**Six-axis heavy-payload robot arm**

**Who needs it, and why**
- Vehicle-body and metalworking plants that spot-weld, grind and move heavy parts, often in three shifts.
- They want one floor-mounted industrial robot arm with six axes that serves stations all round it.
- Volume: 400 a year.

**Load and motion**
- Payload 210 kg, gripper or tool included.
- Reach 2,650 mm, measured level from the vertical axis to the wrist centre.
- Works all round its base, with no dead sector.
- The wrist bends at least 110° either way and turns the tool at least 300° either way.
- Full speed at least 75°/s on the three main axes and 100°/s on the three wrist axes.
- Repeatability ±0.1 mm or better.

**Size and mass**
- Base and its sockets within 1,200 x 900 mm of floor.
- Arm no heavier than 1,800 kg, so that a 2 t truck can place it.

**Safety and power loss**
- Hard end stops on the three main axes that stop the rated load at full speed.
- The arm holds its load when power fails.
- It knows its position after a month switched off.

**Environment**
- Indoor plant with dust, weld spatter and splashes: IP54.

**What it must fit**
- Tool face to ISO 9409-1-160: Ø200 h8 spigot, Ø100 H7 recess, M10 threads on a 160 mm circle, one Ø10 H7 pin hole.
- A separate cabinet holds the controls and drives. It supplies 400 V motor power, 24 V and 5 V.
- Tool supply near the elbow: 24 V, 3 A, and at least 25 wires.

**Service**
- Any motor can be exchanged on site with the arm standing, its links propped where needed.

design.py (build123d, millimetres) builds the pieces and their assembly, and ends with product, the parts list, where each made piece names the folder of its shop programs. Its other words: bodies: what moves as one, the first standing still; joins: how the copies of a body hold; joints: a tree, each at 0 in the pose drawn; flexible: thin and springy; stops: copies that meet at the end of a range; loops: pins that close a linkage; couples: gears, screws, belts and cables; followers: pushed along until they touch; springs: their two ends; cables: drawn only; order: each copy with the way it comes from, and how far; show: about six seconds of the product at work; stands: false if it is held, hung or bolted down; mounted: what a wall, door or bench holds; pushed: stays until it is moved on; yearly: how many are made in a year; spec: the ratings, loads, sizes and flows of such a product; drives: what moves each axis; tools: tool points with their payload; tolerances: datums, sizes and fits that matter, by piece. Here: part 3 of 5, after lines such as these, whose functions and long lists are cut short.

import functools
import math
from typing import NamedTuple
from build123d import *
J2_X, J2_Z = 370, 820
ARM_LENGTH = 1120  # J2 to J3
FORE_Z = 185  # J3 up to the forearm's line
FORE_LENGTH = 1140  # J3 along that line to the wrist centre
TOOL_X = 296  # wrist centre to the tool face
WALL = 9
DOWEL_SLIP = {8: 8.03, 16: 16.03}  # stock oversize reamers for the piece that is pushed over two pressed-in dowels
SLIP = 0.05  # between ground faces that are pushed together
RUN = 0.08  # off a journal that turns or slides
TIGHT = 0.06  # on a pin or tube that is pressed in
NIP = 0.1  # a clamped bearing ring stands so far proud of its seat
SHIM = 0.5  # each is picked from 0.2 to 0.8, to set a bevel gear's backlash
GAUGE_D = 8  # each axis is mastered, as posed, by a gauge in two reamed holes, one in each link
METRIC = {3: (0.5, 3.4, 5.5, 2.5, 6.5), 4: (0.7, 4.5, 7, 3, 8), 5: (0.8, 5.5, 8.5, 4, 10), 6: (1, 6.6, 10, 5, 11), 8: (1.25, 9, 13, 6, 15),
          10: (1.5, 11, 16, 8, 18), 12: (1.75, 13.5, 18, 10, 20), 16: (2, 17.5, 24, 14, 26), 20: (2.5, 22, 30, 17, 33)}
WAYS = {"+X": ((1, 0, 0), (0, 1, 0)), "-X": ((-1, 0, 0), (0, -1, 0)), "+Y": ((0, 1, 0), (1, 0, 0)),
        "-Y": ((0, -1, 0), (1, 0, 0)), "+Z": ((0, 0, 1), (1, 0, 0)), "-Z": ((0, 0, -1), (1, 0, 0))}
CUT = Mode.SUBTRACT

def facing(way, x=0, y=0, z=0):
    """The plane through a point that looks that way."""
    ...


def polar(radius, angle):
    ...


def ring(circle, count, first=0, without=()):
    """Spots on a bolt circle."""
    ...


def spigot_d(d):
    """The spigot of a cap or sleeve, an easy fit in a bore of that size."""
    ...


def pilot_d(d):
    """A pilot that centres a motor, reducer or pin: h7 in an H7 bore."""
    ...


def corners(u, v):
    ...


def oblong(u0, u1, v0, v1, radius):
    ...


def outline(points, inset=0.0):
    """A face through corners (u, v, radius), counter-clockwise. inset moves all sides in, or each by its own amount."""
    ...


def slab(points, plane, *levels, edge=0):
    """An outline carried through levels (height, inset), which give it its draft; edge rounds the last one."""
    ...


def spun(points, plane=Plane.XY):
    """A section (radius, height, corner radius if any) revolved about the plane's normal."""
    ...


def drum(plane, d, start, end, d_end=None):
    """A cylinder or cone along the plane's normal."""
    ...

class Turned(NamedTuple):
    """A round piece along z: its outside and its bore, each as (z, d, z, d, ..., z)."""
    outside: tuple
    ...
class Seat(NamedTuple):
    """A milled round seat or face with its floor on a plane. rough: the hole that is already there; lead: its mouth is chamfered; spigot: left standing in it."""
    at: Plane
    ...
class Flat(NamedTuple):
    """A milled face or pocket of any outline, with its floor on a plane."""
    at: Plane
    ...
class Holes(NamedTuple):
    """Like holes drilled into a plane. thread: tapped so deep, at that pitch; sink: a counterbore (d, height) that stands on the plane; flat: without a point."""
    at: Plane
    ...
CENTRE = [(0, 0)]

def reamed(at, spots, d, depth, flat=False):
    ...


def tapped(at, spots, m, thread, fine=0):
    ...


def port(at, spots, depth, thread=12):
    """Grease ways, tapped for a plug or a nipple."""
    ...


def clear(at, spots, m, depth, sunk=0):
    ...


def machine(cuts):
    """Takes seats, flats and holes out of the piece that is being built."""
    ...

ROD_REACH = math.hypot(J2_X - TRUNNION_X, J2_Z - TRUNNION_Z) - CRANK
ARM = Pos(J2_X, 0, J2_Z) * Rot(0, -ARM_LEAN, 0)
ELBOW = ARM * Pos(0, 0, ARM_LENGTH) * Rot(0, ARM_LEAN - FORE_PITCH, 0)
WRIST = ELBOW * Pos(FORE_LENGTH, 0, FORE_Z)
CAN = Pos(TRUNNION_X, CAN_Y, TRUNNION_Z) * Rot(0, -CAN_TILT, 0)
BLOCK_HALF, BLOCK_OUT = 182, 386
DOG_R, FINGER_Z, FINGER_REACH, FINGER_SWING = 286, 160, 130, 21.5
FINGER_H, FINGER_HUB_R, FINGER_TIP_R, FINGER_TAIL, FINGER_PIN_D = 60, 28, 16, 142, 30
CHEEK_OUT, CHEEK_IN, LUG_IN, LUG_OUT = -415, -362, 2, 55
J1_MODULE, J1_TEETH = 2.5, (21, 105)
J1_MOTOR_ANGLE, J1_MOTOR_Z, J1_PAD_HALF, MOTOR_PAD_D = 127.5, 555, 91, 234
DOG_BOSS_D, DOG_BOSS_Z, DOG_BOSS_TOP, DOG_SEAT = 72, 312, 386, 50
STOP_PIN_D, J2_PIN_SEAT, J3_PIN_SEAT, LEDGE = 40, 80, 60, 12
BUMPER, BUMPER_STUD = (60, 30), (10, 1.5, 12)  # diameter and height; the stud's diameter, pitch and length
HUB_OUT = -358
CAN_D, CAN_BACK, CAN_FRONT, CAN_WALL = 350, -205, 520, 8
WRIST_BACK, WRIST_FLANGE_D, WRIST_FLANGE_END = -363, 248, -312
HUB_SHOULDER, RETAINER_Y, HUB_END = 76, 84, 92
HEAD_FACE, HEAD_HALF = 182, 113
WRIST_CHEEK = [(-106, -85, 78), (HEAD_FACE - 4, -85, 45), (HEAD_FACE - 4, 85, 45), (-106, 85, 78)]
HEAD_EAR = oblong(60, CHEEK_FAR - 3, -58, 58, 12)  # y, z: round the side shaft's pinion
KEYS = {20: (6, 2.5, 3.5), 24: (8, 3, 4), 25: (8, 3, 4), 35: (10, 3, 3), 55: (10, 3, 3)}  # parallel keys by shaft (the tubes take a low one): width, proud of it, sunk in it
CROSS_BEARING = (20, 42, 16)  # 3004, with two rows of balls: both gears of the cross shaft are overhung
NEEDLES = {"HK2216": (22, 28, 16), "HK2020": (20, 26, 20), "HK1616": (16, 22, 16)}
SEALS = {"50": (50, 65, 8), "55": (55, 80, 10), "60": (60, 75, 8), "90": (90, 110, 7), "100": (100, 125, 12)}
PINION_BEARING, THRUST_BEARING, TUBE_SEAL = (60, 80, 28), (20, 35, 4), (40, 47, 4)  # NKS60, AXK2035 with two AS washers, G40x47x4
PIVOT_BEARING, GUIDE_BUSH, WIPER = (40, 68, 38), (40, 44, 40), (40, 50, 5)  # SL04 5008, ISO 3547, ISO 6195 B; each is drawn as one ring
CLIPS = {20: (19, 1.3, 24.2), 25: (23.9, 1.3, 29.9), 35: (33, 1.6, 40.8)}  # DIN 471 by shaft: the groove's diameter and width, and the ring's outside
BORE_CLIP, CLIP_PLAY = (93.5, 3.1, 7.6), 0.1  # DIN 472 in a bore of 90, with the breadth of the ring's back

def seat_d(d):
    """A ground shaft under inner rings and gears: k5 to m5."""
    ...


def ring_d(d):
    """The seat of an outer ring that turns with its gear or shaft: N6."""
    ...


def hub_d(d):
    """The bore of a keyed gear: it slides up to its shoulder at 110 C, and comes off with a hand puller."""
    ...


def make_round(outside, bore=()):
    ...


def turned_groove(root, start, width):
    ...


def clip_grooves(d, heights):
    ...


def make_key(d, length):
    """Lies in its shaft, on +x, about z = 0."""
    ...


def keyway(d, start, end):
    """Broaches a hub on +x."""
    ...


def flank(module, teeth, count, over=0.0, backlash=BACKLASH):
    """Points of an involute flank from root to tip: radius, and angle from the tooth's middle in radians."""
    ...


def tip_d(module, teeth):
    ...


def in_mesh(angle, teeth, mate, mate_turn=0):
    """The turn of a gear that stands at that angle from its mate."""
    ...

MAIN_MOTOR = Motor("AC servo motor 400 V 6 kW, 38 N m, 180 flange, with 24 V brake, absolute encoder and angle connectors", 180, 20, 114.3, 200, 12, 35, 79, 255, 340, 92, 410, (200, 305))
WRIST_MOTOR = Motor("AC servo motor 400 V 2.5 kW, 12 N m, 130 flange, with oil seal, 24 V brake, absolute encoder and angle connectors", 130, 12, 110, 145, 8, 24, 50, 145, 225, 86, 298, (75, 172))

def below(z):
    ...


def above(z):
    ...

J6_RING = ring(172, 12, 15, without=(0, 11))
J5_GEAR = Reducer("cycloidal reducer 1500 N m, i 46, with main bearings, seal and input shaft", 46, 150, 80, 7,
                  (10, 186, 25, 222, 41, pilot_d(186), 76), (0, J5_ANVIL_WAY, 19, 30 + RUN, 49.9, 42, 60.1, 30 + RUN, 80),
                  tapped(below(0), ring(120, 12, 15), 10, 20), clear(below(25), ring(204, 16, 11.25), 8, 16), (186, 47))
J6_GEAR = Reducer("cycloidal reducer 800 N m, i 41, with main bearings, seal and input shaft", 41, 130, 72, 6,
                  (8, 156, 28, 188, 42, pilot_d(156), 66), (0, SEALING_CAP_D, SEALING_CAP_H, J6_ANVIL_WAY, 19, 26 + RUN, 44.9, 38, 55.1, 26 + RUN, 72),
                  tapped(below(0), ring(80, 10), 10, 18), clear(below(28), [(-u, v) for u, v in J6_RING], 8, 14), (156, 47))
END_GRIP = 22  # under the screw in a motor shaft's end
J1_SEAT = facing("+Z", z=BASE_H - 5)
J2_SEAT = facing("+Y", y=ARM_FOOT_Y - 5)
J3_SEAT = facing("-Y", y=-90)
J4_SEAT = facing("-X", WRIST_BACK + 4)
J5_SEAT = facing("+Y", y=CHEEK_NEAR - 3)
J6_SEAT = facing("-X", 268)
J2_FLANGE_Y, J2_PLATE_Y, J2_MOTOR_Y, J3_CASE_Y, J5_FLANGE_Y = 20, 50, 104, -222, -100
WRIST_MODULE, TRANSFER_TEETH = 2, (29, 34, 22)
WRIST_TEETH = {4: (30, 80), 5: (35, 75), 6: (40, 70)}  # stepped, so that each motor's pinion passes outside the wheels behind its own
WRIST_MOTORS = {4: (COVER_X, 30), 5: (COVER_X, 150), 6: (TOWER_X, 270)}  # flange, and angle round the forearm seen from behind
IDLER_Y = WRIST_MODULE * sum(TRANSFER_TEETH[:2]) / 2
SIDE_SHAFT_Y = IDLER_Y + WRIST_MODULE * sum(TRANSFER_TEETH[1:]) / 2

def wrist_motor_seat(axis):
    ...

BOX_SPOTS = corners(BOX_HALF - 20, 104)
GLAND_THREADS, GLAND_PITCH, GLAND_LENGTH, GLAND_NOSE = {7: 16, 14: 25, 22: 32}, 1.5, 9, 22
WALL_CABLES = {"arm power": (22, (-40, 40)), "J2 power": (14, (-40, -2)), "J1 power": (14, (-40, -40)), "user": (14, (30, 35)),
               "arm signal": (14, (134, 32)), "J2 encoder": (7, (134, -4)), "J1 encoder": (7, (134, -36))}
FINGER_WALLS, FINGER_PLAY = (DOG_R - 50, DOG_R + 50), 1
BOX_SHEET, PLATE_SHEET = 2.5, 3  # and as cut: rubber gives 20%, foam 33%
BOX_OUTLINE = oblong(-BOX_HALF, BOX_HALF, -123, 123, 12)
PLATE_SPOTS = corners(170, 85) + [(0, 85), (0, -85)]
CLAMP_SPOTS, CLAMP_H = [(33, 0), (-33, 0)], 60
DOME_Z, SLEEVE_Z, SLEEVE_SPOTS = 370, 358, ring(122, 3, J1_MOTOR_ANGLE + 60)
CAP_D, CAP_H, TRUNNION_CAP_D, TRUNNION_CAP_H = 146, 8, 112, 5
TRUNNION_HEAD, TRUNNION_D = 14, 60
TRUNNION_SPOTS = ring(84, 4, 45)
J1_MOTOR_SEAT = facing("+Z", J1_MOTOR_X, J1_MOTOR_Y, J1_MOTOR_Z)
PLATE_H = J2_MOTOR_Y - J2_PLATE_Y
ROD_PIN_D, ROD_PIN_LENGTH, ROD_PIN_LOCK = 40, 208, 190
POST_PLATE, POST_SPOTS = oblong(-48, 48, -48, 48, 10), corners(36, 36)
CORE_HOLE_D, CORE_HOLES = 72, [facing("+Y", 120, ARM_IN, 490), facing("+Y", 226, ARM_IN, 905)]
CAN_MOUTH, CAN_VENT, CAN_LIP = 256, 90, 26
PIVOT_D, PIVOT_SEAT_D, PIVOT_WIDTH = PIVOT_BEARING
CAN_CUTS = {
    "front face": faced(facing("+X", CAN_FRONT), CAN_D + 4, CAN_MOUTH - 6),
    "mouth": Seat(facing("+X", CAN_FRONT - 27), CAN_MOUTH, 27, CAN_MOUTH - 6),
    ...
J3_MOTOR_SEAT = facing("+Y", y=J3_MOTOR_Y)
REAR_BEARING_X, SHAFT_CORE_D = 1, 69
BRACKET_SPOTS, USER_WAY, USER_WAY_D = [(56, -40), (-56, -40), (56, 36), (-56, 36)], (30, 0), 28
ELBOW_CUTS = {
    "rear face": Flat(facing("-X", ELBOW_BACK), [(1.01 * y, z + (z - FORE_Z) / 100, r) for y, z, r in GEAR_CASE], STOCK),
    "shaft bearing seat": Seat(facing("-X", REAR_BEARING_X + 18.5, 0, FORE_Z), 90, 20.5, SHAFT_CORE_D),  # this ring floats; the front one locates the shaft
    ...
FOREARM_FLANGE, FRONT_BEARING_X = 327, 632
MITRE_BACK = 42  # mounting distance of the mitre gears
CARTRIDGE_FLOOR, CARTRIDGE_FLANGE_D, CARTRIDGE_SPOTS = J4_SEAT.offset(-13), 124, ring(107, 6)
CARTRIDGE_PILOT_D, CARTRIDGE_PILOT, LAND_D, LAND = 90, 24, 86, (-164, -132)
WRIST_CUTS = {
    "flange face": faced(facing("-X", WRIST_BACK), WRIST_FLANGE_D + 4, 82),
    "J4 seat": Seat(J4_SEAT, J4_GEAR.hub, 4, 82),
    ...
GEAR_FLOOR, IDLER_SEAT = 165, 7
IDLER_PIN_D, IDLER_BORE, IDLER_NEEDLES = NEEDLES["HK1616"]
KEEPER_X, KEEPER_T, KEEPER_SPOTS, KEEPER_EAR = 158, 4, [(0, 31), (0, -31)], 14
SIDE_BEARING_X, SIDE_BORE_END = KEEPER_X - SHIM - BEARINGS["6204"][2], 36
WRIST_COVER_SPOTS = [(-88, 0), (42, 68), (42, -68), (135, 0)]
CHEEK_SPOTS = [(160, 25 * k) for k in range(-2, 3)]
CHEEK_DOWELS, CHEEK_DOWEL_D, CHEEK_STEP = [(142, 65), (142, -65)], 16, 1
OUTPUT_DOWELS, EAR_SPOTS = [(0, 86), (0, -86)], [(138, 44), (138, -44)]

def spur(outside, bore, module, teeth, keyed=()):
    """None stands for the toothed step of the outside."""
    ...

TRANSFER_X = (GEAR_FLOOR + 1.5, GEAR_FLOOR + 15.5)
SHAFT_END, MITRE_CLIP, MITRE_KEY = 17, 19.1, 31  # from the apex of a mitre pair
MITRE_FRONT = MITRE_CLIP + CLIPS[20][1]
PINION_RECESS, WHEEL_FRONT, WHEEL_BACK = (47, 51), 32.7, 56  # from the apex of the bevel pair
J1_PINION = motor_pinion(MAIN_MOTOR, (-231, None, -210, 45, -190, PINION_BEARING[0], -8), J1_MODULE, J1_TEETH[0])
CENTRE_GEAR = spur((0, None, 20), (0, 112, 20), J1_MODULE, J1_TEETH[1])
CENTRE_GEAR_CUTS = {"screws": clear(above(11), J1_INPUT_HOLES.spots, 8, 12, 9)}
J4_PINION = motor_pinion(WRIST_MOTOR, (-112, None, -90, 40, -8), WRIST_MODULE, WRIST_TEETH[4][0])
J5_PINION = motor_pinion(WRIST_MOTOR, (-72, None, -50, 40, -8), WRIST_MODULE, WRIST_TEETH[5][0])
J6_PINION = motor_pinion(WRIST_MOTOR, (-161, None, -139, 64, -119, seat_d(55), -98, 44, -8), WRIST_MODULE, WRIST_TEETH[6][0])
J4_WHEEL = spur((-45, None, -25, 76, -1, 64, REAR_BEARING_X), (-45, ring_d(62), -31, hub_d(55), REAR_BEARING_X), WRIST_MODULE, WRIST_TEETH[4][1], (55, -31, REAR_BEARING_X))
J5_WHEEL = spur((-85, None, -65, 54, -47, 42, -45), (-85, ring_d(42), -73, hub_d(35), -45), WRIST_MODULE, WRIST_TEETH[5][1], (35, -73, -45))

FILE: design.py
J6_WHEEL = spur((-113, None, -93, 36, -87, 26, -85), (-113, hub_d(20), -85), WRIST_MODULE, WRIST_TEETH[6][1], (20, -113, -85))
OUTPUT_FRONT, OUTPUT_BACK = (J6_SEAT.origin.X - x for x in TRANSFER_X[::-1])
OUTPUT_HUB = OUTPUT_FRONT - 12  # its hub reaches through the transfer cover, for a key of full length
OUTPUT_GEAR = spur((OUTPUT_HUB, 36, OUTPUT_FRONT, None, OUTPUT_BACK), (OUTPUT_HUB, hub_d(20), OUTPUT_BACK), WRIST_MODULE, TRANSFER_TEETH[0], (20, OUTPUT_HUB, OUTPUT_BACK))
IDLER = spur((GEAR_FLOOR + 0.15, 28, TRANSFER_X[0], None, TRANSFER_X[1], 28, HEAD_FACE - 0.15), (GEAR_FLOOR + 0.15, IDLER_BORE, HEAD_FACE - 0.15), WRIST_MODULE, TRANSFER_TEETH[1])
SIDE_SHAFT = spur((SHAFT_END, seat_d(20), KEEPER_X - SHIM, 26, TRANSFER_X[0], None, TRANSFER_X[1]), (), WRIST_MODULE, TRANSFER_TEETH[2])
KEY_LENGTH = {20: 20, 25: 20, 35: 22, 55: 22}


class Shaft(NamedTuple):
    """A ground bar or tube. keys, grooves: heights of key seats and circlips in its journals of diameter d; keyed: (bore, from, to) of a socket's keyway."""
    d: int
    blank: Turned
    keys: tuple
    grooves: tuple = ()
    keyed: tuple = ()


def shouldered(d, body, start, first, last, end, keys, bore=(), grooves=()):
    return Shaft(d, Turned((start, seat_d(d), first, body, last, seat_d(d), end), bore), keys, grooves)


CARTRIDGE_X, CARTRIDGE_SEAL, CARTRIDGE_SEAT, CARTRIDGE_NOSE = WRIST_BACK + 5, -146, -130, -80
# The wrist plugs onto the forearm's three shafts, which enter one after the other: J4 and J5 by a key, J6 by a hardened spline in a countersunk socket.
# A needle bearing in the J5 tube's mouth centres that spline, which is packed with J4's grease and open to it through a cross hole
J4_END, J5_SOCKET, J5_TUBE_END, J6_SOCKET, J6_END, J6_SHOULDER = 745, 796, 841, 852, 875, 890
SPLINE_MODULE, SPLINE_TEETH, SPLINE_LENGTH, SPLINE_PLAY, SPLINE_MOUTH = 1, 17, 20, 0.03, 20
SPLINE_FLOOR, SEAL_TRACK = J6_END + 2, 14
TUBE_NEEDLES_X = J5_TUBE_END - NEEDLES["HK2216"][2]
J5_END, NEEDLE_SEAT, PINION_SHOULDER = FORE_LENGTH - MITRE_BACK - THRUST_BEARING[2], 20, FORE_LENGTH + CARTRIDGE_SEAT
J4_SHAFT = Shaft(55, Turned((-29, seat_d(55), REAR_BEARING_X + 18, SEALS["60"][0], REAR_BEARING_X + 18 + SEAL_TRACK, 62, FRONT_BEARING_X - SEAL_TRACK, SEALS["60"][0],
                             FRONT_BEARING_X, seat_d(55), J4_END), (-29, 43, J4_END - TUBE_SEAL[2], TUBE_SEAL[1], J4_END)), (-14, 710))
J5_SHAFT = shouldered(35, TUBE_SEAL[0], -72, -31, J5_SOCKET - 2, J5_TUBE_END, (-58, J5_SOCKET + 14), (-72, 26, TUBE_NEEDLES_X, NEEDLES["HK2216"][1], J5_TUBE_END))
J5_WRIST_SHAFT = Shaft(35, Turned((J5_SOCKET, SEALS["50"][0], PINION_SHOULDER - 6, 42, PINION_SHOULDER, seat_d(35), J5_END),
                                  (J5_SOCKET, seat_d(35) + 0.03, J6_SHOULDER - 1, ring_d(32), J6_SHOULDER + 7, 28, J6_SHOULDER + 10, 23,
                                   J5_END - NEEDLE_SEAT, NEEDLES["HK2020"][1], J5_END)),
                       (FORE_LENGTH - 64,), (FORE_LENGTH - PINION_RECESS[1],), (35, J5_SOCKET, J5_SOCKET + 29))
J6_SPLINE = spur((-116, seat_d(20), -73, 24, TUBE_NEEDLES_X - 5, NEEDLES["HK2216"][0], J5_TUBE_END + 2, 14, J6_END - SPLINE_LENGTH, None, J6_END), (),
                 SPLINE_MODULE, SPLINE_TEETH)._replace(backlash=SPLINE_PLAY)
J6_SHAFT = Shaft(20, J6_SPLINE.blank, (-99,), (J6_WHEEL.start - CLIPS[20][1],))  # 1714 rpm at most; it would whirl at 2900
J6_SOCKET_CUTS = {"socket": Holes(below(J6_SOCKET), CENTRE, 16, SPLINE_FLOOR + 6 - J6_SOCKET, flat=True)}
J6_WRIST_SHAFT = Shaft(20, Turned((J6_SOCKET, 28, J6_SHOULDER - 2, 23, J6_SHOULDER, seat_d(20), FORE_LENGTH - SHAFT_END)), (FORE_LENGTH - MITRE_KEY,), (FORE_LENGTH - MITRE_FRONT,))
CROSS_COLLAR = (MITRE_BACK + CROSS_BEARING[2], SIDE_SHAFT_Y - MITRE_BACK - CROSS_BEARING[2])
CROSS_SHAFT = shouldered(20, 25, SHAFT_END, *CROSS_COLLAR, SIDE_SHAFT_Y - SHAFT_END, (MITRE_KEY, SIDE_SHAFT_Y - MITRE_KEY),
                         grooves=(MITRE_CLIP, SIDE_SHAFT_Y - MITRE_FRONT))
WHEEL_SHOULDER, WHEEL_CLIP = (-J5_SEAT.origin.Y - y for y in (WHEEL_BACK + SHIM, WHEEL_FRONT))  # on J5's input shaft
WHEEL_KEY = WHEEL_SHOULDER + 12


def cross_hole(bore, hub, z):
    """The keyway of a blind bore is cut stroke by stroke into this hole, which goes right through for balance."""
    return {"keyway run-out": Holes(facing("+X", hub / 2 + 0.5, 0, z), CENTRE, KEYS[bore][0] + 4, hub + 2)}


def run_out(pinion):
    bore, end, _ = pinion.keyed
    return cross_hole(bore, pinion.blank.outside[-2], end - 3)


J5_SOCKET_CUTS = {**cross_hole(J5_WRIST_SHAFT.d, SEALS["50"][0], J5_WRIST_SHAFT.keyed[2] + 3),
                  "grease hole": Holes(facing("+Y", 0, SEALS["50"][0] / 2 + 0.5, J6_SOCKET - 3), CENTRE, 8, SEALS["50"][0] + 2)}


def hexagon(across):
    return Face(Wire.make_polygon(ring(across / math.cos(math.pi / 6), 6)))


def puller_holes(gear):
    return {"puller holes": Holes(above(gear.end), ring(106, 2, 90), 14, gear.end - gear.start + 1)}


def key_seats(d, heights):
    with Locations(*[(0, 0, z) for z in heights]):
        add(make_key(d, KEY_LENGTH[d]), mode=CUT)


def worked(blank, cuts=None):
    """A turned or hobbed piece with its holes."""
    with BuildPart() as piece:
        add(blank.solid())
        machine(cuts or {})
    return piece.part


def keyed_shaft(shaft, cuts=None):
    with BuildPart() as piece:
        add(shaft.blank.solid())
        key_seats(shaft.d, shaft.keys)
        clip_grooves(shaft.d, shaft.grooves)
        if shaft.keyed:
            keyway(*shaft.keyed)
        machine(cuts or {})
    return piece.part


def make_j1_pinion():
    return worked(J1_PINION, run_out(J1_PINION))


def make_centre_gear():
    return worked(CENTRE_GEAR, CENTRE_GEAR_CUTS)


def make_j4_pinion():
    return worked(J4_PINION, run_out(J4_PINION))


def make_j5_pinion():
    return worked(J5_PINION, run_out(J5_PINION))


def make_j6_pinion():
    return worked(J6_PINION, run_out(J6_PINION))


def make_j4_gear():
    return worked(J4_WHEEL, puller_holes(J4_WHEEL))


def make_j5_gear():
    return worked(J5_WHEEL, puller_holes(J5_WHEEL))


def make_j6_gear():
    return worked(J6_WHEEL, puller_holes(J6_WHEEL))


def make_output_gear():
    return worked(OUTPUT_GEAR)


def make_idler_gear():
    return worked(IDLER)


def make_side_shaft():
    with BuildPart() as shaft:
        add(SIDE_SHAFT.solid())
        key_seats(20, [MITRE_KEY])
        clip_grooves(20, [MITRE_CLIP])
    return shaft.part


def make_j4_shaft():
    return keyed_shaft(J4_SHAFT)


def make_j5_shaft():
    return keyed_shaft(J5_SHAFT)


def make_j5_wrist_shaft():
    return keyed_shaft(J5_WRIST_SHAFT, J5_SOCKET_CUTS)


def make_j6_shaft():
    with BuildPart() as shaft:
        add(J6_SPLINE.solid())
        key_seats(J6_SHAFT.d, J6_SHAFT.keys)
        clip_grooves(J6_SHAFT.d, J6_SHAFT.grooves)
    return shaft.part


def spline_socket():
    """The corners of the broach."""
    side = flank(SPLINE_MODULE, SPLINE_TEETH, 5, 0.25, 0)[1:]
    return [polar(r, 360 * k / SPLINE_TEETH + way * math.degrees(half)) for k in range(SPLINE_TEETH) for way in (-1, 1) for r, half in side[::-way]]


def make_j6_wrist_shaft():
    with BuildPart() as shaft:
        add(keyed_shaft(J6_WRIST_SHAFT, J6_SOCKET_CUTS))
        with BuildSketch(above(J6_SOCKET)):
            Polygon(*spline_socket(), align=None)
        extrude(amount=SPLINE_FLOOR - J6_SOCKET, mode=CUT)
        add(drum(above(J6_SOCKET), SPLINE_MOUTH, 0, 4, SPLINE_MOUTH - 8), mode=CUT)
    return shaft.part


def make_cross_shaft():
    return keyed_shaft(CROSS_SHAFT)


# ---------------------------------------------------------------- Turned pieces
SLEEVE_FOOT, SLEEVE_TOP, SLEEVE_BORE = 170, 376, 90
CABLE_SLEEVE = Turned((SLEEVE_FOOT, 100 - SLIP, SLEEVE_Z - 9, 142, SLEEVE_Z, spigot_d(100), SLEEVE_TOP), (SLEEVE_FOOT, SLEEVE_BORE, SLEEVE_TOP))
SLEEVE_CUTS = {"screws": tapped(above(SLEEVE_Z), SLEEVE_SPOTS, 6, 11)}
STUB_AXLE = Turned((CHEEK_IN - 35, seat_d(70), CHEEK_IN, 70.08, HUB_OUT + 54))
AXLE_CUTS = {"puller thread": tapped(below(STUB_AXLE.outside[0]), CENTRE, 20, 30)}
# The caps are bedded in sealant, and have a lip to lever them off by
AXLE_CAP = Turned((0, spigot_d(CAP_D), CAP_H + 1, CAP_D + 4, CAP_H + 3, 126, CAP_H + 5))
TRUNNION_CAP = Turned((0, spigot_d(TRUNNION_CAP_D), TRUNNION_CAP_H + 1, TRUNNION_CAP_D + 4, TRUNNION_CAP_H + 3))
TRUNNION_PIN = Turned((-76.5, pilot_d(PIVOT_D), -38.8, 48, -35, pilot_d(TRUNNION_D), 0, 104, TRUNNION_HEAD))
TRUNNION_CUTS = {"screws": clear(above(5.5), TRUNNION_SPOTS, 8, 7, 8.5), "grease way": port(above(TRUNNION_HEAD), CENTRE, 75),
                 "grease hole": Holes(facing("+Y", 0, PIVOT_D / 2, -58), CENTRE, 4, PIVOT_D / 2)}
ROD_PIN = Turned((-ROD_PIN_LENGTH, pilot_d(ROD_PIN_D), 0, 47, 10))
ROD_PIN_CUTS = {"puller thread": tapped(above(10), CENTRE, 12, 18), "set screw hole": Holes(facing("-X", -ROD_PIN_D / 2, 0, -ROD_PIN_LOCK), CENTRE, 10.5, 3)}

STOP_DOG, J2_STOP_PIN, J3_STOP_PIN = (Turned((-seat, STOP_PIN_D + TIGHT, out)) for seat, out in ((DOG_SEAT, 42), (J2_PIN_SEAT, 76), (J3_PIN_SEAT, 54)))
DOG_CUTS, J2_PIN_CUTS, J3_PIN_CUTS = ({"puller thread": tapped(above(pin.outside[-1]), CENTRE, 20, 24)} for pin in (STOP_DOG, J2_STOP_PIN, J3_STOP_PIN))
FINGER_PIN = Turned((FINGER_WALLS[0], FINGER_PIN_D - RUN, 340, FINGER_PIN_D + TIGHT, BLOCK_OUT - 4))
FINGER_PIN_CUTS = {"puller thread": tapped(above(FINGER_PIN.outside[-1]), CENTRE, 12, 18)}
TRANSFER_T = 5
OUTPUT_X = HEAD_FACE + TRANSFER_T
# Pressed into the tilt housing, the needles' race, then borne by the transfer cover; the output housing shuts it in
IDLER_PIN = Turned((GEAR_FLOOR - IDLER_SEAT, IDLER_PIN_D + 0.03, GEAR_FLOOR, IDLER_PIN_D - 0.01, OUTPUT_X - 0.2))
ROD_D, ROD_START, ROD_END, EYE_HALF, EYE_D = 40, -160, 575, 24, 96
# The rod's own thread goes into the eye, to 400 N m on the bench: 83 kN on its shoulder, so that the springs' 51 kN never open the joint
ROD_THREAD, ROD_PITCH, ROD_THREAD_LENGTH, ROD_RELIEF = 30, 2, 36, (27, 5)
ROD_FLATS, ROD_FLATS_AT = 32, (ROD_END - 22, ROD_END - 5)
BALANCER_ROD = Turned((ROD_START, ROD_D, ROD_END, ROD_RELIEF[0], ROD_END + ROD_RELIEF[1], ROD_THREAD, ROD_END + ROD_THREAD_LENGTH))
SPRING_SPIGOTS = (182, 128)
PISTON = Turned((-188, 130, -180, 250, ROD_START, SPRING_SPIGOTS[0], -152, SPRING_SPIGOTS[1], -144), (-188, 33, -180, 22, ROD_START, ROD_D + 0.1, -144))
GUIDE_D, GUIDE_BACK, GUIDE_SEAT, GUIDE_FRONT, COVER_FRONT = 60, 40, 466, 528, 536
CAN_COVER = Turned((GUIDE_SEAT, 110, 500, SPRING_SPIGOTS[1], 507, SPRING_SPIGOTS[0], 514, CAN_MOUTH - 0.1, CAN_FRONT, 296, COVER_FRONT),
                   (GUIDE_SEAT, GUIDE_D, GUIDE_FRONT, ROD_D + 2, COVER_FRONT - WIPER[2], WIPER[1], COVER_FRONT))
CAN_COVER_CUTS = {"screws": clear(above(COVER_FRONT), CAN_CUTS["cover screws"].spots, 10, 17)}
# A tube inside the springs, with a bush at each end, carries the rod as far back as the piston's stroke into J2's bumper allows
ROD_GUIDE = Turned((GUIDE_BACK, GUIDE_D + 2, GUIDE_SEAT - 1, GUIDE_D + TIGHT, GUIDE_FRONT),
                   (GUIDE_BACK, GUIDE_BUSH[1], GUIDE_BACK + GUIDE_BUSH[2], ROD_D + 2, GUIDE_FRONT - GUIDE_BUSH[2], GUIDE_BUSH[1], GUIDE_FRONT))
# Wire, outside diameter, active coils and both seats; wound to opposite hands, with ground ends, and shot-peened. 103 + 58 N/mm pull 25 to 51 kN, at 590 and 656 MPa.
# That takes 9100 of J2's 12800 N m at full lean, and leaves its drive 5600 at most in front and 5960 with the forearm thrown back
SPRINGS = {"Outer spring": (33, 250, 11.5, ROD_START, 514), "Inner spring": (24, 178, 16, -152, 507)}
PRELOAD = {"Outer spring": 146, "Inner spring": 166}
SPRING_BAR = "51CrV4 chrome-vanadium, EN 10089, peeled, 1500 MPa"
ROD_CUTS = {"piston end": tapped(below(ROD_START), CENTRE, 20, 36),
            **{f"{way} flat": Flat(Plane(Vector(WAYS[way][0]) * ROD_FLATS / 2, x_dir=(0, 0, 1), z_dir=WAYS[way][0]), oblong(*ROD_FLATS_AT, -ROD_D, ROD_D, 1), (ROD_D - ROD_FLATS) / 2 + 1)
               for way in ("+X", "-X")}}
GREASE_WAY = Plane((0, 0, 0), x_dir=(0, 0, 1), z_dir=(*polar(1, 250), 0))  # into the unloaded side of the eye
EYE_CUTS = {"bore": Seat(above(-EYE_HALF - 1), 58, 2 * EYE_HALF + 1, 0, False), "bearing seat": Seat(above(-PIVOT_WIDTH / 2), PIVOT_SEAT_D, EYE_HALF + PIVOT_WIDTH / 2, 58),
            "rod hole": tapped(facing("-X", ROD_END - ROD_REACH), CENTRE, ROD_THREAD, ROD_THREAD_LENGTH + 3, ROD_PITCH), "grease hole": port(GREASE_WAY.offset(EYE_D / 2), CENTRE, 16)}
CARTRIDGE_COLLAR = CARTRIDGE_FLOOR.origin.X - SHIM
CARTRIDGE_GROOVE = (CARTRIDGE_PILOT_D - 5, CARTRIDGE_COLLAR + 10, 4)  # for its O-ring: diameter, start and width
CARTRIDGE = Turned((CARTRIDGE_X, CARTRIDGE_FLANGE_D, CARTRIDGE_COLLAR, pilot_d(CARTRIDGE_PILOT_D), CARTRIDGE_COLLAR + CARTRIDGE_PILOT, pilot_d(LAND_D), LAND[1], 82, CARTRIDGE_NOSE - NIP),
                   (CARTRIDGE_X, 77, CARTRIDGE_SEAL - 10, SEALS["50"][1], CARTRIDGE_SEAL, 56, CARTRIDGE_SEAT, 62, CARTRIDGE_NOSE - NIP))
CARTRIDGE_CUTS = {"screws": clear(below(CARTRIDGE_X + 6.5), CARTRIDGE_SPOTS, 6, 6, 6.5), "jack screws": tapped(below(CARTRIDGE_X), ring(107, 2, 90), 6, 14),
                  "cap screws": tapped(above(CARTRIDGE_NOSE - NIP), ring(72, 4, 45), 4, 10)}
NOSE_CAP = Turned((CARTRIDGE_NOSE, 82, CARTRIDGE_NOSE + 6), (CARTRIDGE_NOSE, 55, CARTRIDGE_NOSE + 6))  # clamps both outer rings and their spacer
NOSE_CAP_CUTS = {"screws": clear(above(NOSE_CAP.outside[-1]), CARTRIDGE_CUTS["cap screws"].spots, 4, 6)}
PINION_SPACER = Turned((0, 61.8, 22), (0, 53, 22))
CROSS_SPACER = Turned((CROSS_COLLAR[0], 41.8, CROSS_COLLAR[1]), (CROSS_COLLAR[0], 35, CROSS_COLLAR[1]))
SIDE_SPACER = Turned((MITRE_BACK + 12, 26, SIDE_BEARING_X), (MITRE_BACK + 12, 20.2, SIDE_BEARING_X))  # between the inner rings
BEARING_RETAINER = Turned((77.1, 41.8, RETAINER_Y, 69, RETAINER_Y + 3), (77.1, 36, RETAINER_Y + 3))
RETAINER_CUTS = {"screws": clear(above(RETAINER_Y + 3), WRIST_CUTS["retainer screws"].spots, 4, 4)}
OUTPUT_D, NOSE_D, OUTPUT_END = 228, 200, TOOL_X - 10
OUTPUT_HOUSING = Turned((OUTPUT_X, 214, 193, OUTPUT_D, 230, NOSE_D, OUTPUT_END), (OUTPUT_X, 120, 194, 156, 226, 189, OUTPUT_END))
J6_GAUGE = Plane((0, 0, 274), x_dir=(0, 0, 1), z_dir=(*polar(1, 15), 0))
OUTPUT_CUTS = {"screws": clear(below(OUTPUT_X), J6_RING, 8, 40), "dowels": reamed(below(OUTPUT_X), OUTPUT_DOWELS, DOWEL_SLIP[8], 11),
               "grease outlet": port(facing("+X", OUTPUT_D / 2, 0, 200), CENTRE, 37), "gauge hole": reamed(J6_GAUGE.offset(NOSE_D / 2), CENTRE, GAUGE_D, 8)}
# ISO 9409-1-160-6-M10: spigot 200 h8, recess 100 H7 by 8, one pin hole 10 H7 on the reference axis; five more M10 stand between its six
TOOL_CIRCLE, TOOL_RECESS, TOOL_RECESS_DEPTH, TOOL_BODY_D = 160, 100, 8, 186
TOOL_FLANGE = Turned((265, TOOL_BODY_D, OUTPUT_END + 1, pilot_d(NOSE_D), TOOL_X), (265, J6_GEAR.hub, 268, 30, TOOL_X - TOOL_RECESS_DEPTH, TOOL_RECESS, TOOL_X))
FLANGE_CUTS = {"screws": clear(above(TOOL_X - TOOL_RECESS_DEPTH - 10.5), J6_GEAR.carrier_holes.spots, 10, 11, 10.5),
               "tool screws": tapped(above(TOOL_X), ring(TOOL_CIRCLE, 12, 90, without=(0,)), 10, 20), "tool pin": reamed(above(TOOL_X), ring(TOOL_CIRCLE, 1, 90), 10, 12),
               "gauge hole": reamed(J6_GAUGE.offset(TOOL_BODY_D / 2), CENTRE, GAUGE_D, 10)}


def make_cable_sleeve():
    return worked(CABLE_SLEEVE, SLEEVE_CUTS)


def make_stub_axle():
    return worked(STUB_AXLE, AXLE_CUTS)


def make_axle_cap():
    return worked(AXLE_CAP)


def make_trunnion_cap():
    return worked(TRUNNION_CAP)


def make_trunnion_pin():
    return worked(TRUNNION_PIN, TRUNNION_CUTS)


def make_rod_pin():
    return worked(ROD_PIN, ROD_PIN_CUTS)


def make_stop_dog():
    return worked(STOP_DOG, DOG_CUTS)


def make_j2_stop_pin():
    return worked(J2_STOP_PIN, J2_PIN_CUTS)


def make_j3_stop_pin():
    return worked(J3_STOP_PIN, J3_PIN_CUTS)


def make_idler_pin():
    return worked(IDLER_PIN)


def make_piston():
    return worked(PISTON)


def make_can_cover():
    return worked(CAN_COVER, CAN_COVER_CUTS)


def make_rod_guide():
    return worked(ROD_GUIDE)


def make_bearing_cartridge():
    with BuildPart() as cartridge:
        add(CARTRIDGE.solid())
        turned_groove(*CARTRIDGE_GROOVE)
        machine(CARTRIDGE_CUTS)
    return cartridge.part


def make_nose_cap():
    return worked(NOSE_CAP, NOSE_CAP_CUTS)


def make_pinion_spacer():
    return worked(PINION_SPACER)


def make_cross_spacer():
    return worked(CROSS_SPACER)


def make_side_spacer():
    return worked(SIDE_SPACER)


def make_bearing_retainer():
    return worked(BEARING_RETAINER, RETAINER_CUTS)


def make_finger_pin():
    return worked(FINGER_PIN, FINGER_PIN_CUTS)


def make_output_housing():
    return worked(OUTPUT_HOUSING, OUTPUT_CUTS)


def make_tool_flange():
    return worked(TOOL_FLANGE, FLANGE_CUTS)


def make_spring(wire, outer, coils, start, end):
    with BuildPart() as spring:
        with BuildSketch():
            Circle(outer / 2)
            Circle(outer / 2 - wire, mode=CUT)
        extrude(amount=end - start)
    return spring.part


def make_balancer_rod():
    return worked(BALANCER_ROD, ROD_CUTS)


# ---------------------------------------------------------------- Milled and laser-cut pieces
FINGER_BUMPERS = [facing(way, BUMPER[0] / 2 + 2 - FINGER_TAIL, 0, FINGER_H / 2).offset(FINGER_HUB_R) for way in ("+Y", "-Y")]
FINGER_CUTS = {"pivot": Seat(above(-1), FINGER_PIN_D, FINGER_H + 1),
               **{f"bumper {k + 1}": tapped(seat, CENTRE, BUMPER_STUD[0], BUMPER_STUD[2] + 3) for k, seat in enumerate(FINGER_BUMPERS)}}
CHEEK_H, WRIST_COVER_H, WRIST_COVER_EDGE = 20, 8, 5
CHEEK_CUTS = {"J5 seat": Seat(below(3), J5_GEAR.hub, 3), "joint face": Flat(below(CHEEK_STEP), oblong(124, 200, -105, 105, 5), CHEEK_STEP),
              "dowels": reamed(below(CHEEK_STEP), CHEEK_DOWELS, DOWEL_SLIP[CHEEK_DOWEL_D], CHEEK_H - 0.2, flat=True), "J5 screws": clear(above(9.5), J5_GEAR.carrier_holes.spots, 10, 10.5, 10.5),
              "head screws": clear(above(7.5), CHEEK_SPOTS, 12, 8.5, 12.5), "cover screws": tapped(above(CHEEK_H), WRIST_COVER_SPOTS, 5, 11),
              "gauge hole": reamed(facing("+Y", 0, WRIST_CHEEK[2][1], CHEEK_H / 2), CENTRE, GAUGE_D, 10)}
TRANSFER_CUTS = {"dowels": reamed(above(TRANSFER_T), OUTPUT_DOWELS, DOWEL_SLIP[8], TRANSFER_T + 2), "idler pin": reamed(above(TRANSFER_T), [(IDLER_Y, 0)], IDLER_PIN_D, TRANSFER_T + 2)}
PLATE_T, SOCKET_U, SOCKET_SPOTS = 5, (-40, 30), corners(16, 65)  # Han 24B bulkhead housings
BOARD_U, BOARD_SIZE, BOARD_SPOTS, BOARD_T = 112, (70, 110), corners(30, 50), 1.6
BATTERY_AT, BATTERY_D, BATTERY_SPOTS, EARTH_SPOT = (-120, 14), 40, [(0, 32), (0, -32)], (-5, -58)  # the cell is changed from outside
PLATE_CUTS = {"socket screws": tapped(above(PLATE_T), [(at + u, v) for at in SOCKET_U for u, v in SOCKET_SPOTS], 4, PLATE_T + 2),
              "battery screws": tapped(above(PLATE_T), [(BATTERY_AT[0] + u, BATTERY_AT[1] + v) for u, v in BATTERY_SPOTS], 4, PLATE_T + 2),
              "earth screw": tapped(above(PLATE_T), [EARTH_SPOT], 5, PLATE_T + 2),
              "standoffs": Holes(above(PLATE_T), [(BOARD_U + u, v) for u, v in BOARD_SPOTS], 4.2, PLATE_T + 1)}


def eye_outline():
    with BuildSketch() as sketch:
        Circle(EYE_D / 2)
        Rectangle(ROD_REACH - ROD_END, 2 * EYE_HALF, align=(Align.MAX, Align.CENTER))
        fillet(sketch.vertices().filter_by_position(Axis.X, -EYE_D / 2, 0), 20)
    return sketch.sketch


def make_rod_eye():
    with BuildPart() as eye:
        extrude(eye_outline(), amount=EYE_HALF, both=True)
        machine(EYE_CUTS)
    return eye.part


def finger_outline():
    taper = math.degrees(math.asin((FINGER_HUB_R - FINGER_TIP_R) / FINGER_REACH))
    toe = Vector(polar(FINGER_TIP_R, 90 - taper)) + (FINGER_REACH, 0)
    side = [(toe.X, toe.Y), (0, FINGER_HUB_R), (-FINGER_TAIL, FINGER_HUB_R)]
    with BuildSketch() as sketch:
        with BuildLine():
            Polyline(*side, *[(x, -y) for x, y in side[::-1]])
            ThreePointArc(toe, (FINGER_REACH + FINGER_TIP_R, 0), (toe.X, -toe.Y))
        make_face()
        fillet(sketch.vertices().group_by(Axis.X)[0], 2)
    return sketch.sketch


def make_stop_finger():
    """The swinging stop that lets J1 pass 180 degrees either way. Its tail is the heavier end, so it hangs upright."""
    with BuildPart() as finger:
        extrude(finger_outline(), amount=FINGER_H)
        machine(FINGER_CUTS)
    return finger.part


def make_wrist_cheek():
    with BuildPart() as cheek:
        extrude(outline(WRIST_CHEEK), amount=CHEEK_H)
        machine(CHEEK_CUTS)
    return cheek.part


def make_wrist_cover():
    with BuildPart() as cover:
        add(slab(WRIST_CHEEK, Plane.XY, 0, WRIST_COVER_H, edge=WRIST_COVER_EDGE))
        with Locations(*[(u, v, WRIST_COVER_H) for u, v in WRIST_COVER_SPOTS]):
            CounterSinkHole(2.75, 5.6, counter_sink_angle=90)
    return cover.part


def pierced(points, windows, spots, d):
    """A flat blank with windows and screw holes."""
    with BuildSketch() as sketch:
        add(outline(points))
        for window in windows:
            add(outline(window), mode=CUT)
        with Locations(*spots):
            Circle(d / 2, mode=CUT)
    return sketch.sketch


PLATE_OUTLINE = oblong(-180, 180, -95, 95, 8)
PLATE_GASKET_BLANK = (PLATE_OUTLINE, [oblong(-158, 158, -73, 73, 12)], PLATE_SPOTS, 5.5)
BOX_GASKET_BLANK = (BOX_OUTLINE, [oblong(-205, 205, -100, 100, 20)], BOX_SPOTS, 9)


def connector_plate_blank():
    with BuildSketch() as sketch:
        add(pierced(PLATE_OUTLINE, [oblong(u - 17.5, u + 17.5, -54, 54, 2) for u in SOCKET_U], PLATE_SPOTS, 5.5))
        with Locations(BATTERY_AT):
            Circle(BATTERY_D / 2 + 0.5, mode=CUT)
    return sketch.sketch


def cut_sheet(blank, thickness, cuts=None):
    with BuildPart() as sheet:
        extrude(blank, amount=thickness)
        machine(cuts or {})
    return sheet.part


def make_plate_gasket():
    return cut_sheet(pierced(*PLATE_GASKET_BLANK), PLATE_SHEET)


def make_box_gasket():
    return cut_sheet(pierced(*BOX_GASKET_BLANK), BOX_SHEET)


def make_connector_plate():
    return cut_sheet(connector_plate_blank(), PLATE_T, PLATE_CUTS)


def cartridge_shim_blank():
    with BuildSketch() as sketch:
        Circle(CARTRIDGE_FLANGE_D / 2 - 1)
        Circle(CARTRIDGE_PILOT_D / 2 + 0.5, mode=CUT)
        with Locations(*CARTRIDGE_SPOTS, *CARTRIDGE_CUTS["jack screws"].spots):
            Circle(METRIC[6][1] / 2, mode=CUT)
    return sketch.sketch


def make_cartridge_shim():
    return cut_sheet(cartridge_shim_blank(), SHIM)


def keeper_blank():
    with BuildSketch() as sketch:
        Circle(26)
        SlotCenterToCenter(2 * KEEPER_SPOTS[0][1], KEEPER_EAR, rotation=90)
        Circle(19, mode=CUT)
        with Locations(*KEEPER_SPOTS):
            Circle(METRIC[5][1] / 2, mode=CUT)
    return sketch.sketch


def make_bearing_keeper():
    return cut_sheet(keeper_blank(), KEEPER_T)


def transfer_cover_blank():
    with BuildSketch() as sketch:
        Circle(OUTPUT_HOUSING.outside[1] / 2)
        add(outline(HEAD_EAR))
        fillet(sketch.vertices().filter_by_position(Axis.X, 80, 100), 10)
        Circle(tip_d(WRIST_MODULE, TRANSFER_TEETH[0]) / 2 + 2, mode=CUT)
        for spots, m in ((J6_RING, 8), (EAR_SPOTS, 6)):
            with Locations(*spots):
                Circle(METRIC[m][1] / 2, mode=CUT)
    return sketch.sketch


def make_transfer_cover():
    """Closes the gear pockets of the tilt housing on one flat face, but for a hole round the gear on J6's axis."""
    return cut_sheet(transfer_cover_blank(), TRANSFER_T, TRANSFER_CUTS)


# A welded post on the lower arm and a bracket under the elbow carry the conduit outside the sweep of the elbow and its motors
POST_TUBE, POST_WALL, POST_CORNER, POST_LENGTH, BRACKET_T = 50, 3, 6, 360, 8
POST_PLATE_CUTS = {"clamp screws": tapped(above(BRACKET_T), CLAMP_SPOTS, 8, BRACKET_T + 3)}
BRACKET_BEND, BRACKET_RADIUS, BRACKET_DROP, BRACKET_TONGUE = -160, 18, 145, (-96, -50)
BRACKET_CLAMP = Plane((BRACKET_BEND - BRACKET_RADIUS - BRACKET_T, -76, 100), x_dir=(0, 0, 1), z_dir=(-1, 0, 0))
BRACKET_CUTS = {"box screws": tapped(above(BRACKET_T), [(78, 0), (-78, 0)], 6, BRACKET_T + 3), "clamp screws": tapped(BRACKET_CLAMP, CLAMP_SPOTS, 8, BRACKET_T + 3)}


def make_harness_post():
    with BuildPart() as post:
        with BuildSketch():
            RectangleRounded(POST_TUBE, POST_TUBE, POST_CORNER)
            RectangleRounded(POST_TUBE - 2 * POST_WALL, POST_TUBE - 2 * POST_WALL, POST_CORNER - POST_WALL, mode=CUT)
        extrude(amount=POST_LENGTH)
    return post.part


def post_plate_blank():
    return pierced(POST_PLATE, [], POST_SPOTS, METRIC[10][1])


def make_post_plate():
    return cut_sheet(post_plate_blank(), BRACKET_T, POST_PLATE_CUTS)


def bracket_blank(end):
    """The flat of the elbow bracket, with its tongue out to that end."""
    far, near = BRACKET_TONGUE
    with BuildSketch() as sketch:
        with BuildLine():
            Polyline((end, far), (60, far), (88, -20), (88, 20), (60, 76), (-70, 76), (-110, near), (end, near), close=True)
        make_face()
        fillet(sketch.vertices().filter_by_position(Axis.X, end + 1, 100), 12)
        with Locations(USER_WAY):
            Circle(USER_WAY_D / 2, mode=CUT)
    return sketch.sketch


def make_elbow_bracket():
    far, near = BRACKET_TONGUE
    outside = BRACKET_RADIUS + BRACKET_T
    with BuildPart() as bracket:
        extrude(bracket_blank(BRACKET_BEND), amount=BRACKET_T)
        revolve(bracket.faces().sort_by(Axis.X)[0], Axis((BRACKET_BEND, 0, outside), (0, 1, 0)), 90)
        with Locations((BRACKET_BEND - outside, far, outside)):
            Box(BRACKET_T, near - far, BRACKET_DROP - outside, align=Align.MIN)
        with Locations(*[(u, v, BRACKET_T) for u, v in BRACKET_SPOTS]):
            CounterSinkHole(4.5, 9, BRACKET_T, counter_sink_angle=90)
        machine(BRACKET_CUTS)
    return bracket.part


def make_backup_board():
    with BuildPart() as board:
        with BuildSketch():
            Rectangle(*BOARD_SIZE)
            with Locations(*BOARD_SPOTS):
                Circle(1.6, mode=CUT)
        extrude(amount=BOARD_T)
    return board.part


# ---------------------------------------------------------------- Bought fittings
# Each cable's place in the sleeve through J1, and the height at which it lies in the base
SLEEVE_CABLES = {"arm power": (18, -22, 72), "J2 power": (-4, -22, 46), "J1 power": (-24, -16, 26), "user": (22, 2, 72),
                 "arm signal": (18, 22, 72), "J2 encoder": (-4, 22, 46), "J1 encoder": (-24, 16, 26)}
# The three trunks up the arm: their place beside the upright, in the conduit at the elbow, and of their glands in the junction box
TRUNKS = {"arm power": ((50, 30), (0, 8), (20, 74)), "user": ((35, 70), (-8, -9), (-10, 56)), "arm signal": ((65, 75), (8, -9), (-10, 84))}
CONDUIT_D, JUNCTION_DEPTH, JUNCTION_EAR = 48, 100, 9
LUG_HOLE, LUG_END = clear(above(1), CENTRE, 5, 1), (18, 0, 3)
GLANDS = [(u, depth) for depth in (18, 44) for u in (-48, -16, 16, 48)]


def make_bulkhead_socket():
    with BuildPart() as socket:
        add(slab(oblong(-22, 22, -70, 70, 5), Plane.XY, 0, 4))
        add(slab(oblong(-21, 21, -60, 60, 5), Plane.XY, 4, 28))
        add(slab(oblong(-17, 17, -53, 53, 3), Plane.XY, -22, 0))
        add(slab(oblong(-17, 17, -55, 55, 3), Plane.XY, 12, 28), mode=CUT)
        with Locations((0, 0, 17)):
            with GridLocations(10, 13, 3, 8):
                Box(2.5, 2.5, 10)
        add(clear(above(4), SOCKET_SPOTS, 4, 4).solids(), mode=CUT)
    return socket.part


def make_user_socket():
    with BuildPart() as socket:
        add(slab(oblong(-26, 26, -26, 26, 5), Plane.XY, 0, 4))
        add(Turned((-14, 23, 0, 36, 12), (-14, 0, 5, 28, 12)).solid())
        add(clear(above(4), ELBOW_CUTS["user socket screws"].spots, 4, 4).solids(), mode=CUT)
    return socket.part


def make_battery():
    """A holder that passes through the plate, with its flange and screw cap outside."""
    with BuildPart() as battery:
        add(slab(oblong(-26, 26, -39, 39, 12), Plane.XY, 0, 4))
        add(Turned((-56, BATTERY_D, 6, BATTERY_D + 6, 20)).solid())
        add(clear(above(4), BATTERY_SPOTS, 4, 4).solids(), mode=CUT)
    return battery.part


def make_junction_box():
    """Closed all round; its lid faces away from the elbow."""
    with BuildPart() as box:
        add(slab(oblong(-70, 70, -50, 50, 8), Plane.XY, 0, JUNCTION_DEPTH))
        add(slab(oblong(-71, 71, -51, 51, 9), Plane.XY, JUNCTION_DEPTH, JUNCTION_DEPTH + 8, edge=4))
        add(slab(oblong(-88, 88, -20, 20, 6), Plane.XY, 0, JUNCTION_EAR))
        add([drum(facing("-Y", u, -50, depth), 21, -1, 12) for u, depth in GLANDS])
        add([drum(facing("-X", -70, *gland), WALL_CABLES[name][0] + 10, -1, 16) for name, (*_, gland) in TRUNKS.items()])
        add(drum(facing("-Z", *USER_WAY), USER_WAY_D - 4, -1, 16))
        add(clear(above(JUNCTION_EAR), BRACKET_CUTS["box screws"].spots, 6, JUNCTION_EAR).solids(), mode=CUT)
    return box.part


def make_cable_clamp():
    with BuildPart() as clamp:
        add(slab(oblong(-43, 43, -15, 15, 3), Plane.XY, 0, CLAMP_H))
        add([drum(facing("+Y", z=CLAMP_H / 2), CONDUIT_D + 0.5, -15, 15), *clear(above(CLAMP_H), CLAMP_SPOTS, 8, CLAMP_H).solids()], mode=CUT)
    return clamp.part


def make_gland(d):
    m = GLAND_THREADS[d]
    with BuildPart() as gland:
        add(Turned((-GLAND_LENGTH, m, 6, m + 3, GLAND_NOSE)).solid())
        extrude(hexagon(m + 4), amount=5, dir=(0, 0, 1))
        add(drum(Plane.XY, d + 0.4, -GLAND_LENGTH, GLAND_NOSE), mode=CUT)
    return gland.part


def make_sleeve_seal():
    with BuildPart() as seal:
        add(Turned((-30, SLEEVE_BORE, 0, SLEEVE_BORE + 8, 4)).solid())
        add([drum(facing("+Z", x, y), WALL_CABLES[name][0] + 0.4, -30, 4) for name, (x, y, _) in SLEEVE_CABLES.items()], mode=CUT)
    return seal.part


def make_sleeve_bush():
    r = SLEEVE_BORE / 2
    with BuildPart() as bush:
        add(spun([(r - 3, -8, 5), (r + 4, -8), (r + 4, 0), (r, 0), (r, 16), (r - 3, 16, 2)]))
    return bush.part


def make_blanking_plug():
    return make_round((-WALL - 3, CORE_HOLE_D + 3, -WALL, CORE_HOLE_D, 0, CORE_HOLE_D + 10, 2), (-WALL - 3, CORE_HOLE_D - 8, -1, 0, 2))


def make_earth_lug():
    """Lies on z = 0, with its barrel along +x."""
    with BuildPart() as lug:
        add(slab(oblong(-5, 12, -5, 5, 4), Plane.XY, 0, 1))
        add(drum(facing("+X", z=LUG_END[2]), 5.4, 9, LUG_END[0]))
        add(LUG_HOLE.solids(), mode=CUT)
    return lug.part


# ---------------------------------------------------------------- Fitting: each copy's link and place, in the order of assembly
PLACES, BODIES, JOINS, SCREWS = {}, {"base": []}, [], {}


def located(*frames):
    return functools.reduce(lambda a, b: a * b, [f.location if isinstance(f, Plane) else f for f in frames])


def lift(z):
    return Pos(0, 0, z)


def turn(angle):
    return Rot(0, 0, angle)


def spot(place, x=0, y=0, z=0):
    return [round(v, 4) for v in (place * Pos(x, y, z)).position]


def heading(place, x=0, y=0, z=1):
    return [round(v, 7) for v in (place * Pos(x, y, z)).position - place.position]


def fit(piece, body, *places, into=None, how="press"):
    """Notes copies of a piece on a body, joined to another copy if one is given, and gives their names."""
    first = len(PLACES.setdefault(piece, []))
    names = [f"{piece}-{first + k + 1}" for k in range(len(places))]
    PLACES[piece] += places
    BODIES.setdefault(body, []).extend(names)
    JOINS.extend([name, into, how] for name in names if into)
    return names


def put(names, place=None, travel=0):
    """A step: the copies come in along the z of that place, from so far away."""
    return {"put": names, **({"from": heading(place, z=math.copysign(1, travel)), "travel": abs(travel)} if travel else {})}


def drop(piece, body, place, travel=0, **joined):
    return put(fit(piece, body, place, **joined), place, travel)


def group(name, steps, place, travel):
    return [{"group": name, "steps": steps}, put([f"@{name}"], place, travel)]


def pins(piece, body, frame, holes, height, travel, **joined):
    places = [frame * place for place in holes.places(height)]
    return put(fit(piece, body, *places, **joined), places[0], travel)


def plugs(body, frame, holes, sunk=0.5):
    return pins("Grease plug", body, frame, holes, -sunk, 30)


def screws(m, length, body, frame, holes, height=0, kind="Screw"):
    SCREWS[f"{kind} M{m}x{length}"] = {"bought": f"ISO4762 M{m}x{length}", "finish": "blackened steel"}
    return pins(f"{kind} M{m}x{length}", body, frame, holes, height, length + 2 * m)


def collar_screws(m, length, body, frame, holes, height=0, kind="Screw"):
    """Screws round a neck, each brought in from its own side."""
    names, seat = screws(m, length, body, frame, holes, height, kind)["put"], located(frame, holes.at)
    return [{"put": [name], "path": [heading(seat, z=length + 12), heading(seat, u / 2, v / 2, 0)]} for name, (u, v) in zip(names, holes.spots)]


def bearing(number, place, travel, inner, outer, how="press"):
    """inner, outer: the body of each ring, and the copy that it is pressed on or into."""
    return put(fit(f"Bearing {number} inner", inner[0], place, into=inner[1]) + fit(f"Bearing {number} outer", outer[0], place, into=outer[1], how=how), place, travel)


def key(d, body, place, z, shaft, reach=0):
    """reach: how far along the shaft the key is carried to its seat."""
    names = fit({20: "Key 6x6", 25: "Key 8x7"}.get(d, "Key 10x6"), body, place * Pos(10 * (d == 55), 0, z), into=shaft)
    return {"put": names, "path": [heading(place, 12, 0, 0), heading(place, z=reach)]} if reach else {"put": names, "from": heading(place, 1, 0, 0), "travel": 30}


def circlip(body, place, groove, travel, piece="Circlip"):
    return drop(piece, body, place * lift(groove + CLIP_PLAY / 2), travel)


def reducer(axis, gear, place, case, carrier, extra=()):
    """The unit and its O-ring."""
    unit = fit(f"J{axis} reducer case", case, place) + fit(f"J{axis} main bearing", case, *[place * lift(z) for z in gear.races()]) + fit(f"J{axis} reducer carrier", carrier, place)
    steps = [put(unit + list(extra))]
    if gear.groove:
        steps.append(drop(f"J{axis} O-ring", case, place * lift(gear.groove[1]), gear.length - gear.groove[1] + 40))
    return steps


def motor(kind, place, body, rotor_body, rotor_place, plug, lead):
    size = MAIN_MOTOR if kind == "Main" else WRIST_MOTOR
    names = [name for part in ("stator", "brake", "encoder") for name in fit(f"{kind} motor {part}", body, place)] + fit(f"{kind} motor rotor", rotor_body, rotor_place)
    return put(names + fit(plug, body, *[located(place, Plane((size.square / 2 - 2, 0, z), x_dir=lead, z_dir=(1, 0, 0))) for z in size.sockets]))


def end_screw(size, body, place):
    return {**screws(8, 40, body, place, size.end_hole(), END_GRIP), "travel": 320}


def wrist_motor(axis, roll, plug, lead):
    seat = located(ELBOW, wrist_motor_seat(axis))
    return motor("Wrist", seat * turn(roll), "upper arm", f"J{axis} rotor", ROTORS[axis], plug, lead)


def upper_wrist_motor(axis):
    rotor = f"J{axis} rotor"
    return [*group(f"J{axis} motor", [wrist_motor(axis, 180, "Low connector", (0, 1, 0)), drop(f"J{axis} pinion", rotor, ROTORS[axis], -60), end_screw(WRIST_MOTOR, rotor, ROTORS[axis])], ROTORS[axis], 140),
            screws(8, 25, "upper arm", located(ELBOW, wrist_motor_seat(axis)), WRIST_MOTOR.holes())]


J1_AT, J2_AT, J3_AT = located(J1_SEAT), located(J2_SEAT.shift_origin((J2_X, J2_SEAT.origin.Y, J2_Z))), located(ARM, lift(ARM_LENGTH), J3_SEAT)
J4_AT, J5_AT, J6_AT = (located(WRIST, seat) for seat in (J4_SEAT, J5_SEAT, J6_SEAT))

J2_PLATE = located(facing("+Y", J2_X, J2_PLATE_Y, J2_Z))
MOTORS = {1: located(J1_MOTOR_SEAT, turn(90)), 2: J2_PLATE * lift(PLATE_H) * turn(90), 3: located(ELBOW, J3_MOTOR_SEAT, turn(90))}
ROTORS = {1: located(J1_MOTOR_SEAT, turn(in_mesh(J1_MOTOR_ANGLE, *J1_TEETH))), 2: MOTORS[2], 3: MOTORS[3],
          **{axis: located(ELBOW, wrist_motor_seat(axis), turn(in_mesh(angle, *WRIST_TEETH[axis]))) for axis, (_, angle) in WRIST_MOTORS.items()}}
AXLE = located(ARM, facing("+Y"))
BARREL = located(CAN, facing("+X"))
EYE = located(CAN, facing("+Y", ROD_REACH))
LINE = located(ELBOW, facing("+X", z=FORE_Z))  # along the forearm
SHAFTS = LINE * turn(180)
NOSE, TAIL, FAR, NEAR = (located(WRIST, facing(way)) for way in ("+X", "-X", "+Y", "-Y"))  # from the wrist centre
SIDE_LINE = NOSE * Pos(SIDE_SHAFT_Y, 0)
IDLER_TURN = in_mesh(180, *TRANSFER_TEETH[1:])
IDLER_LINE = NOSE * Pos(IDLER_Y, 0) * turn(IDLER_TURN)
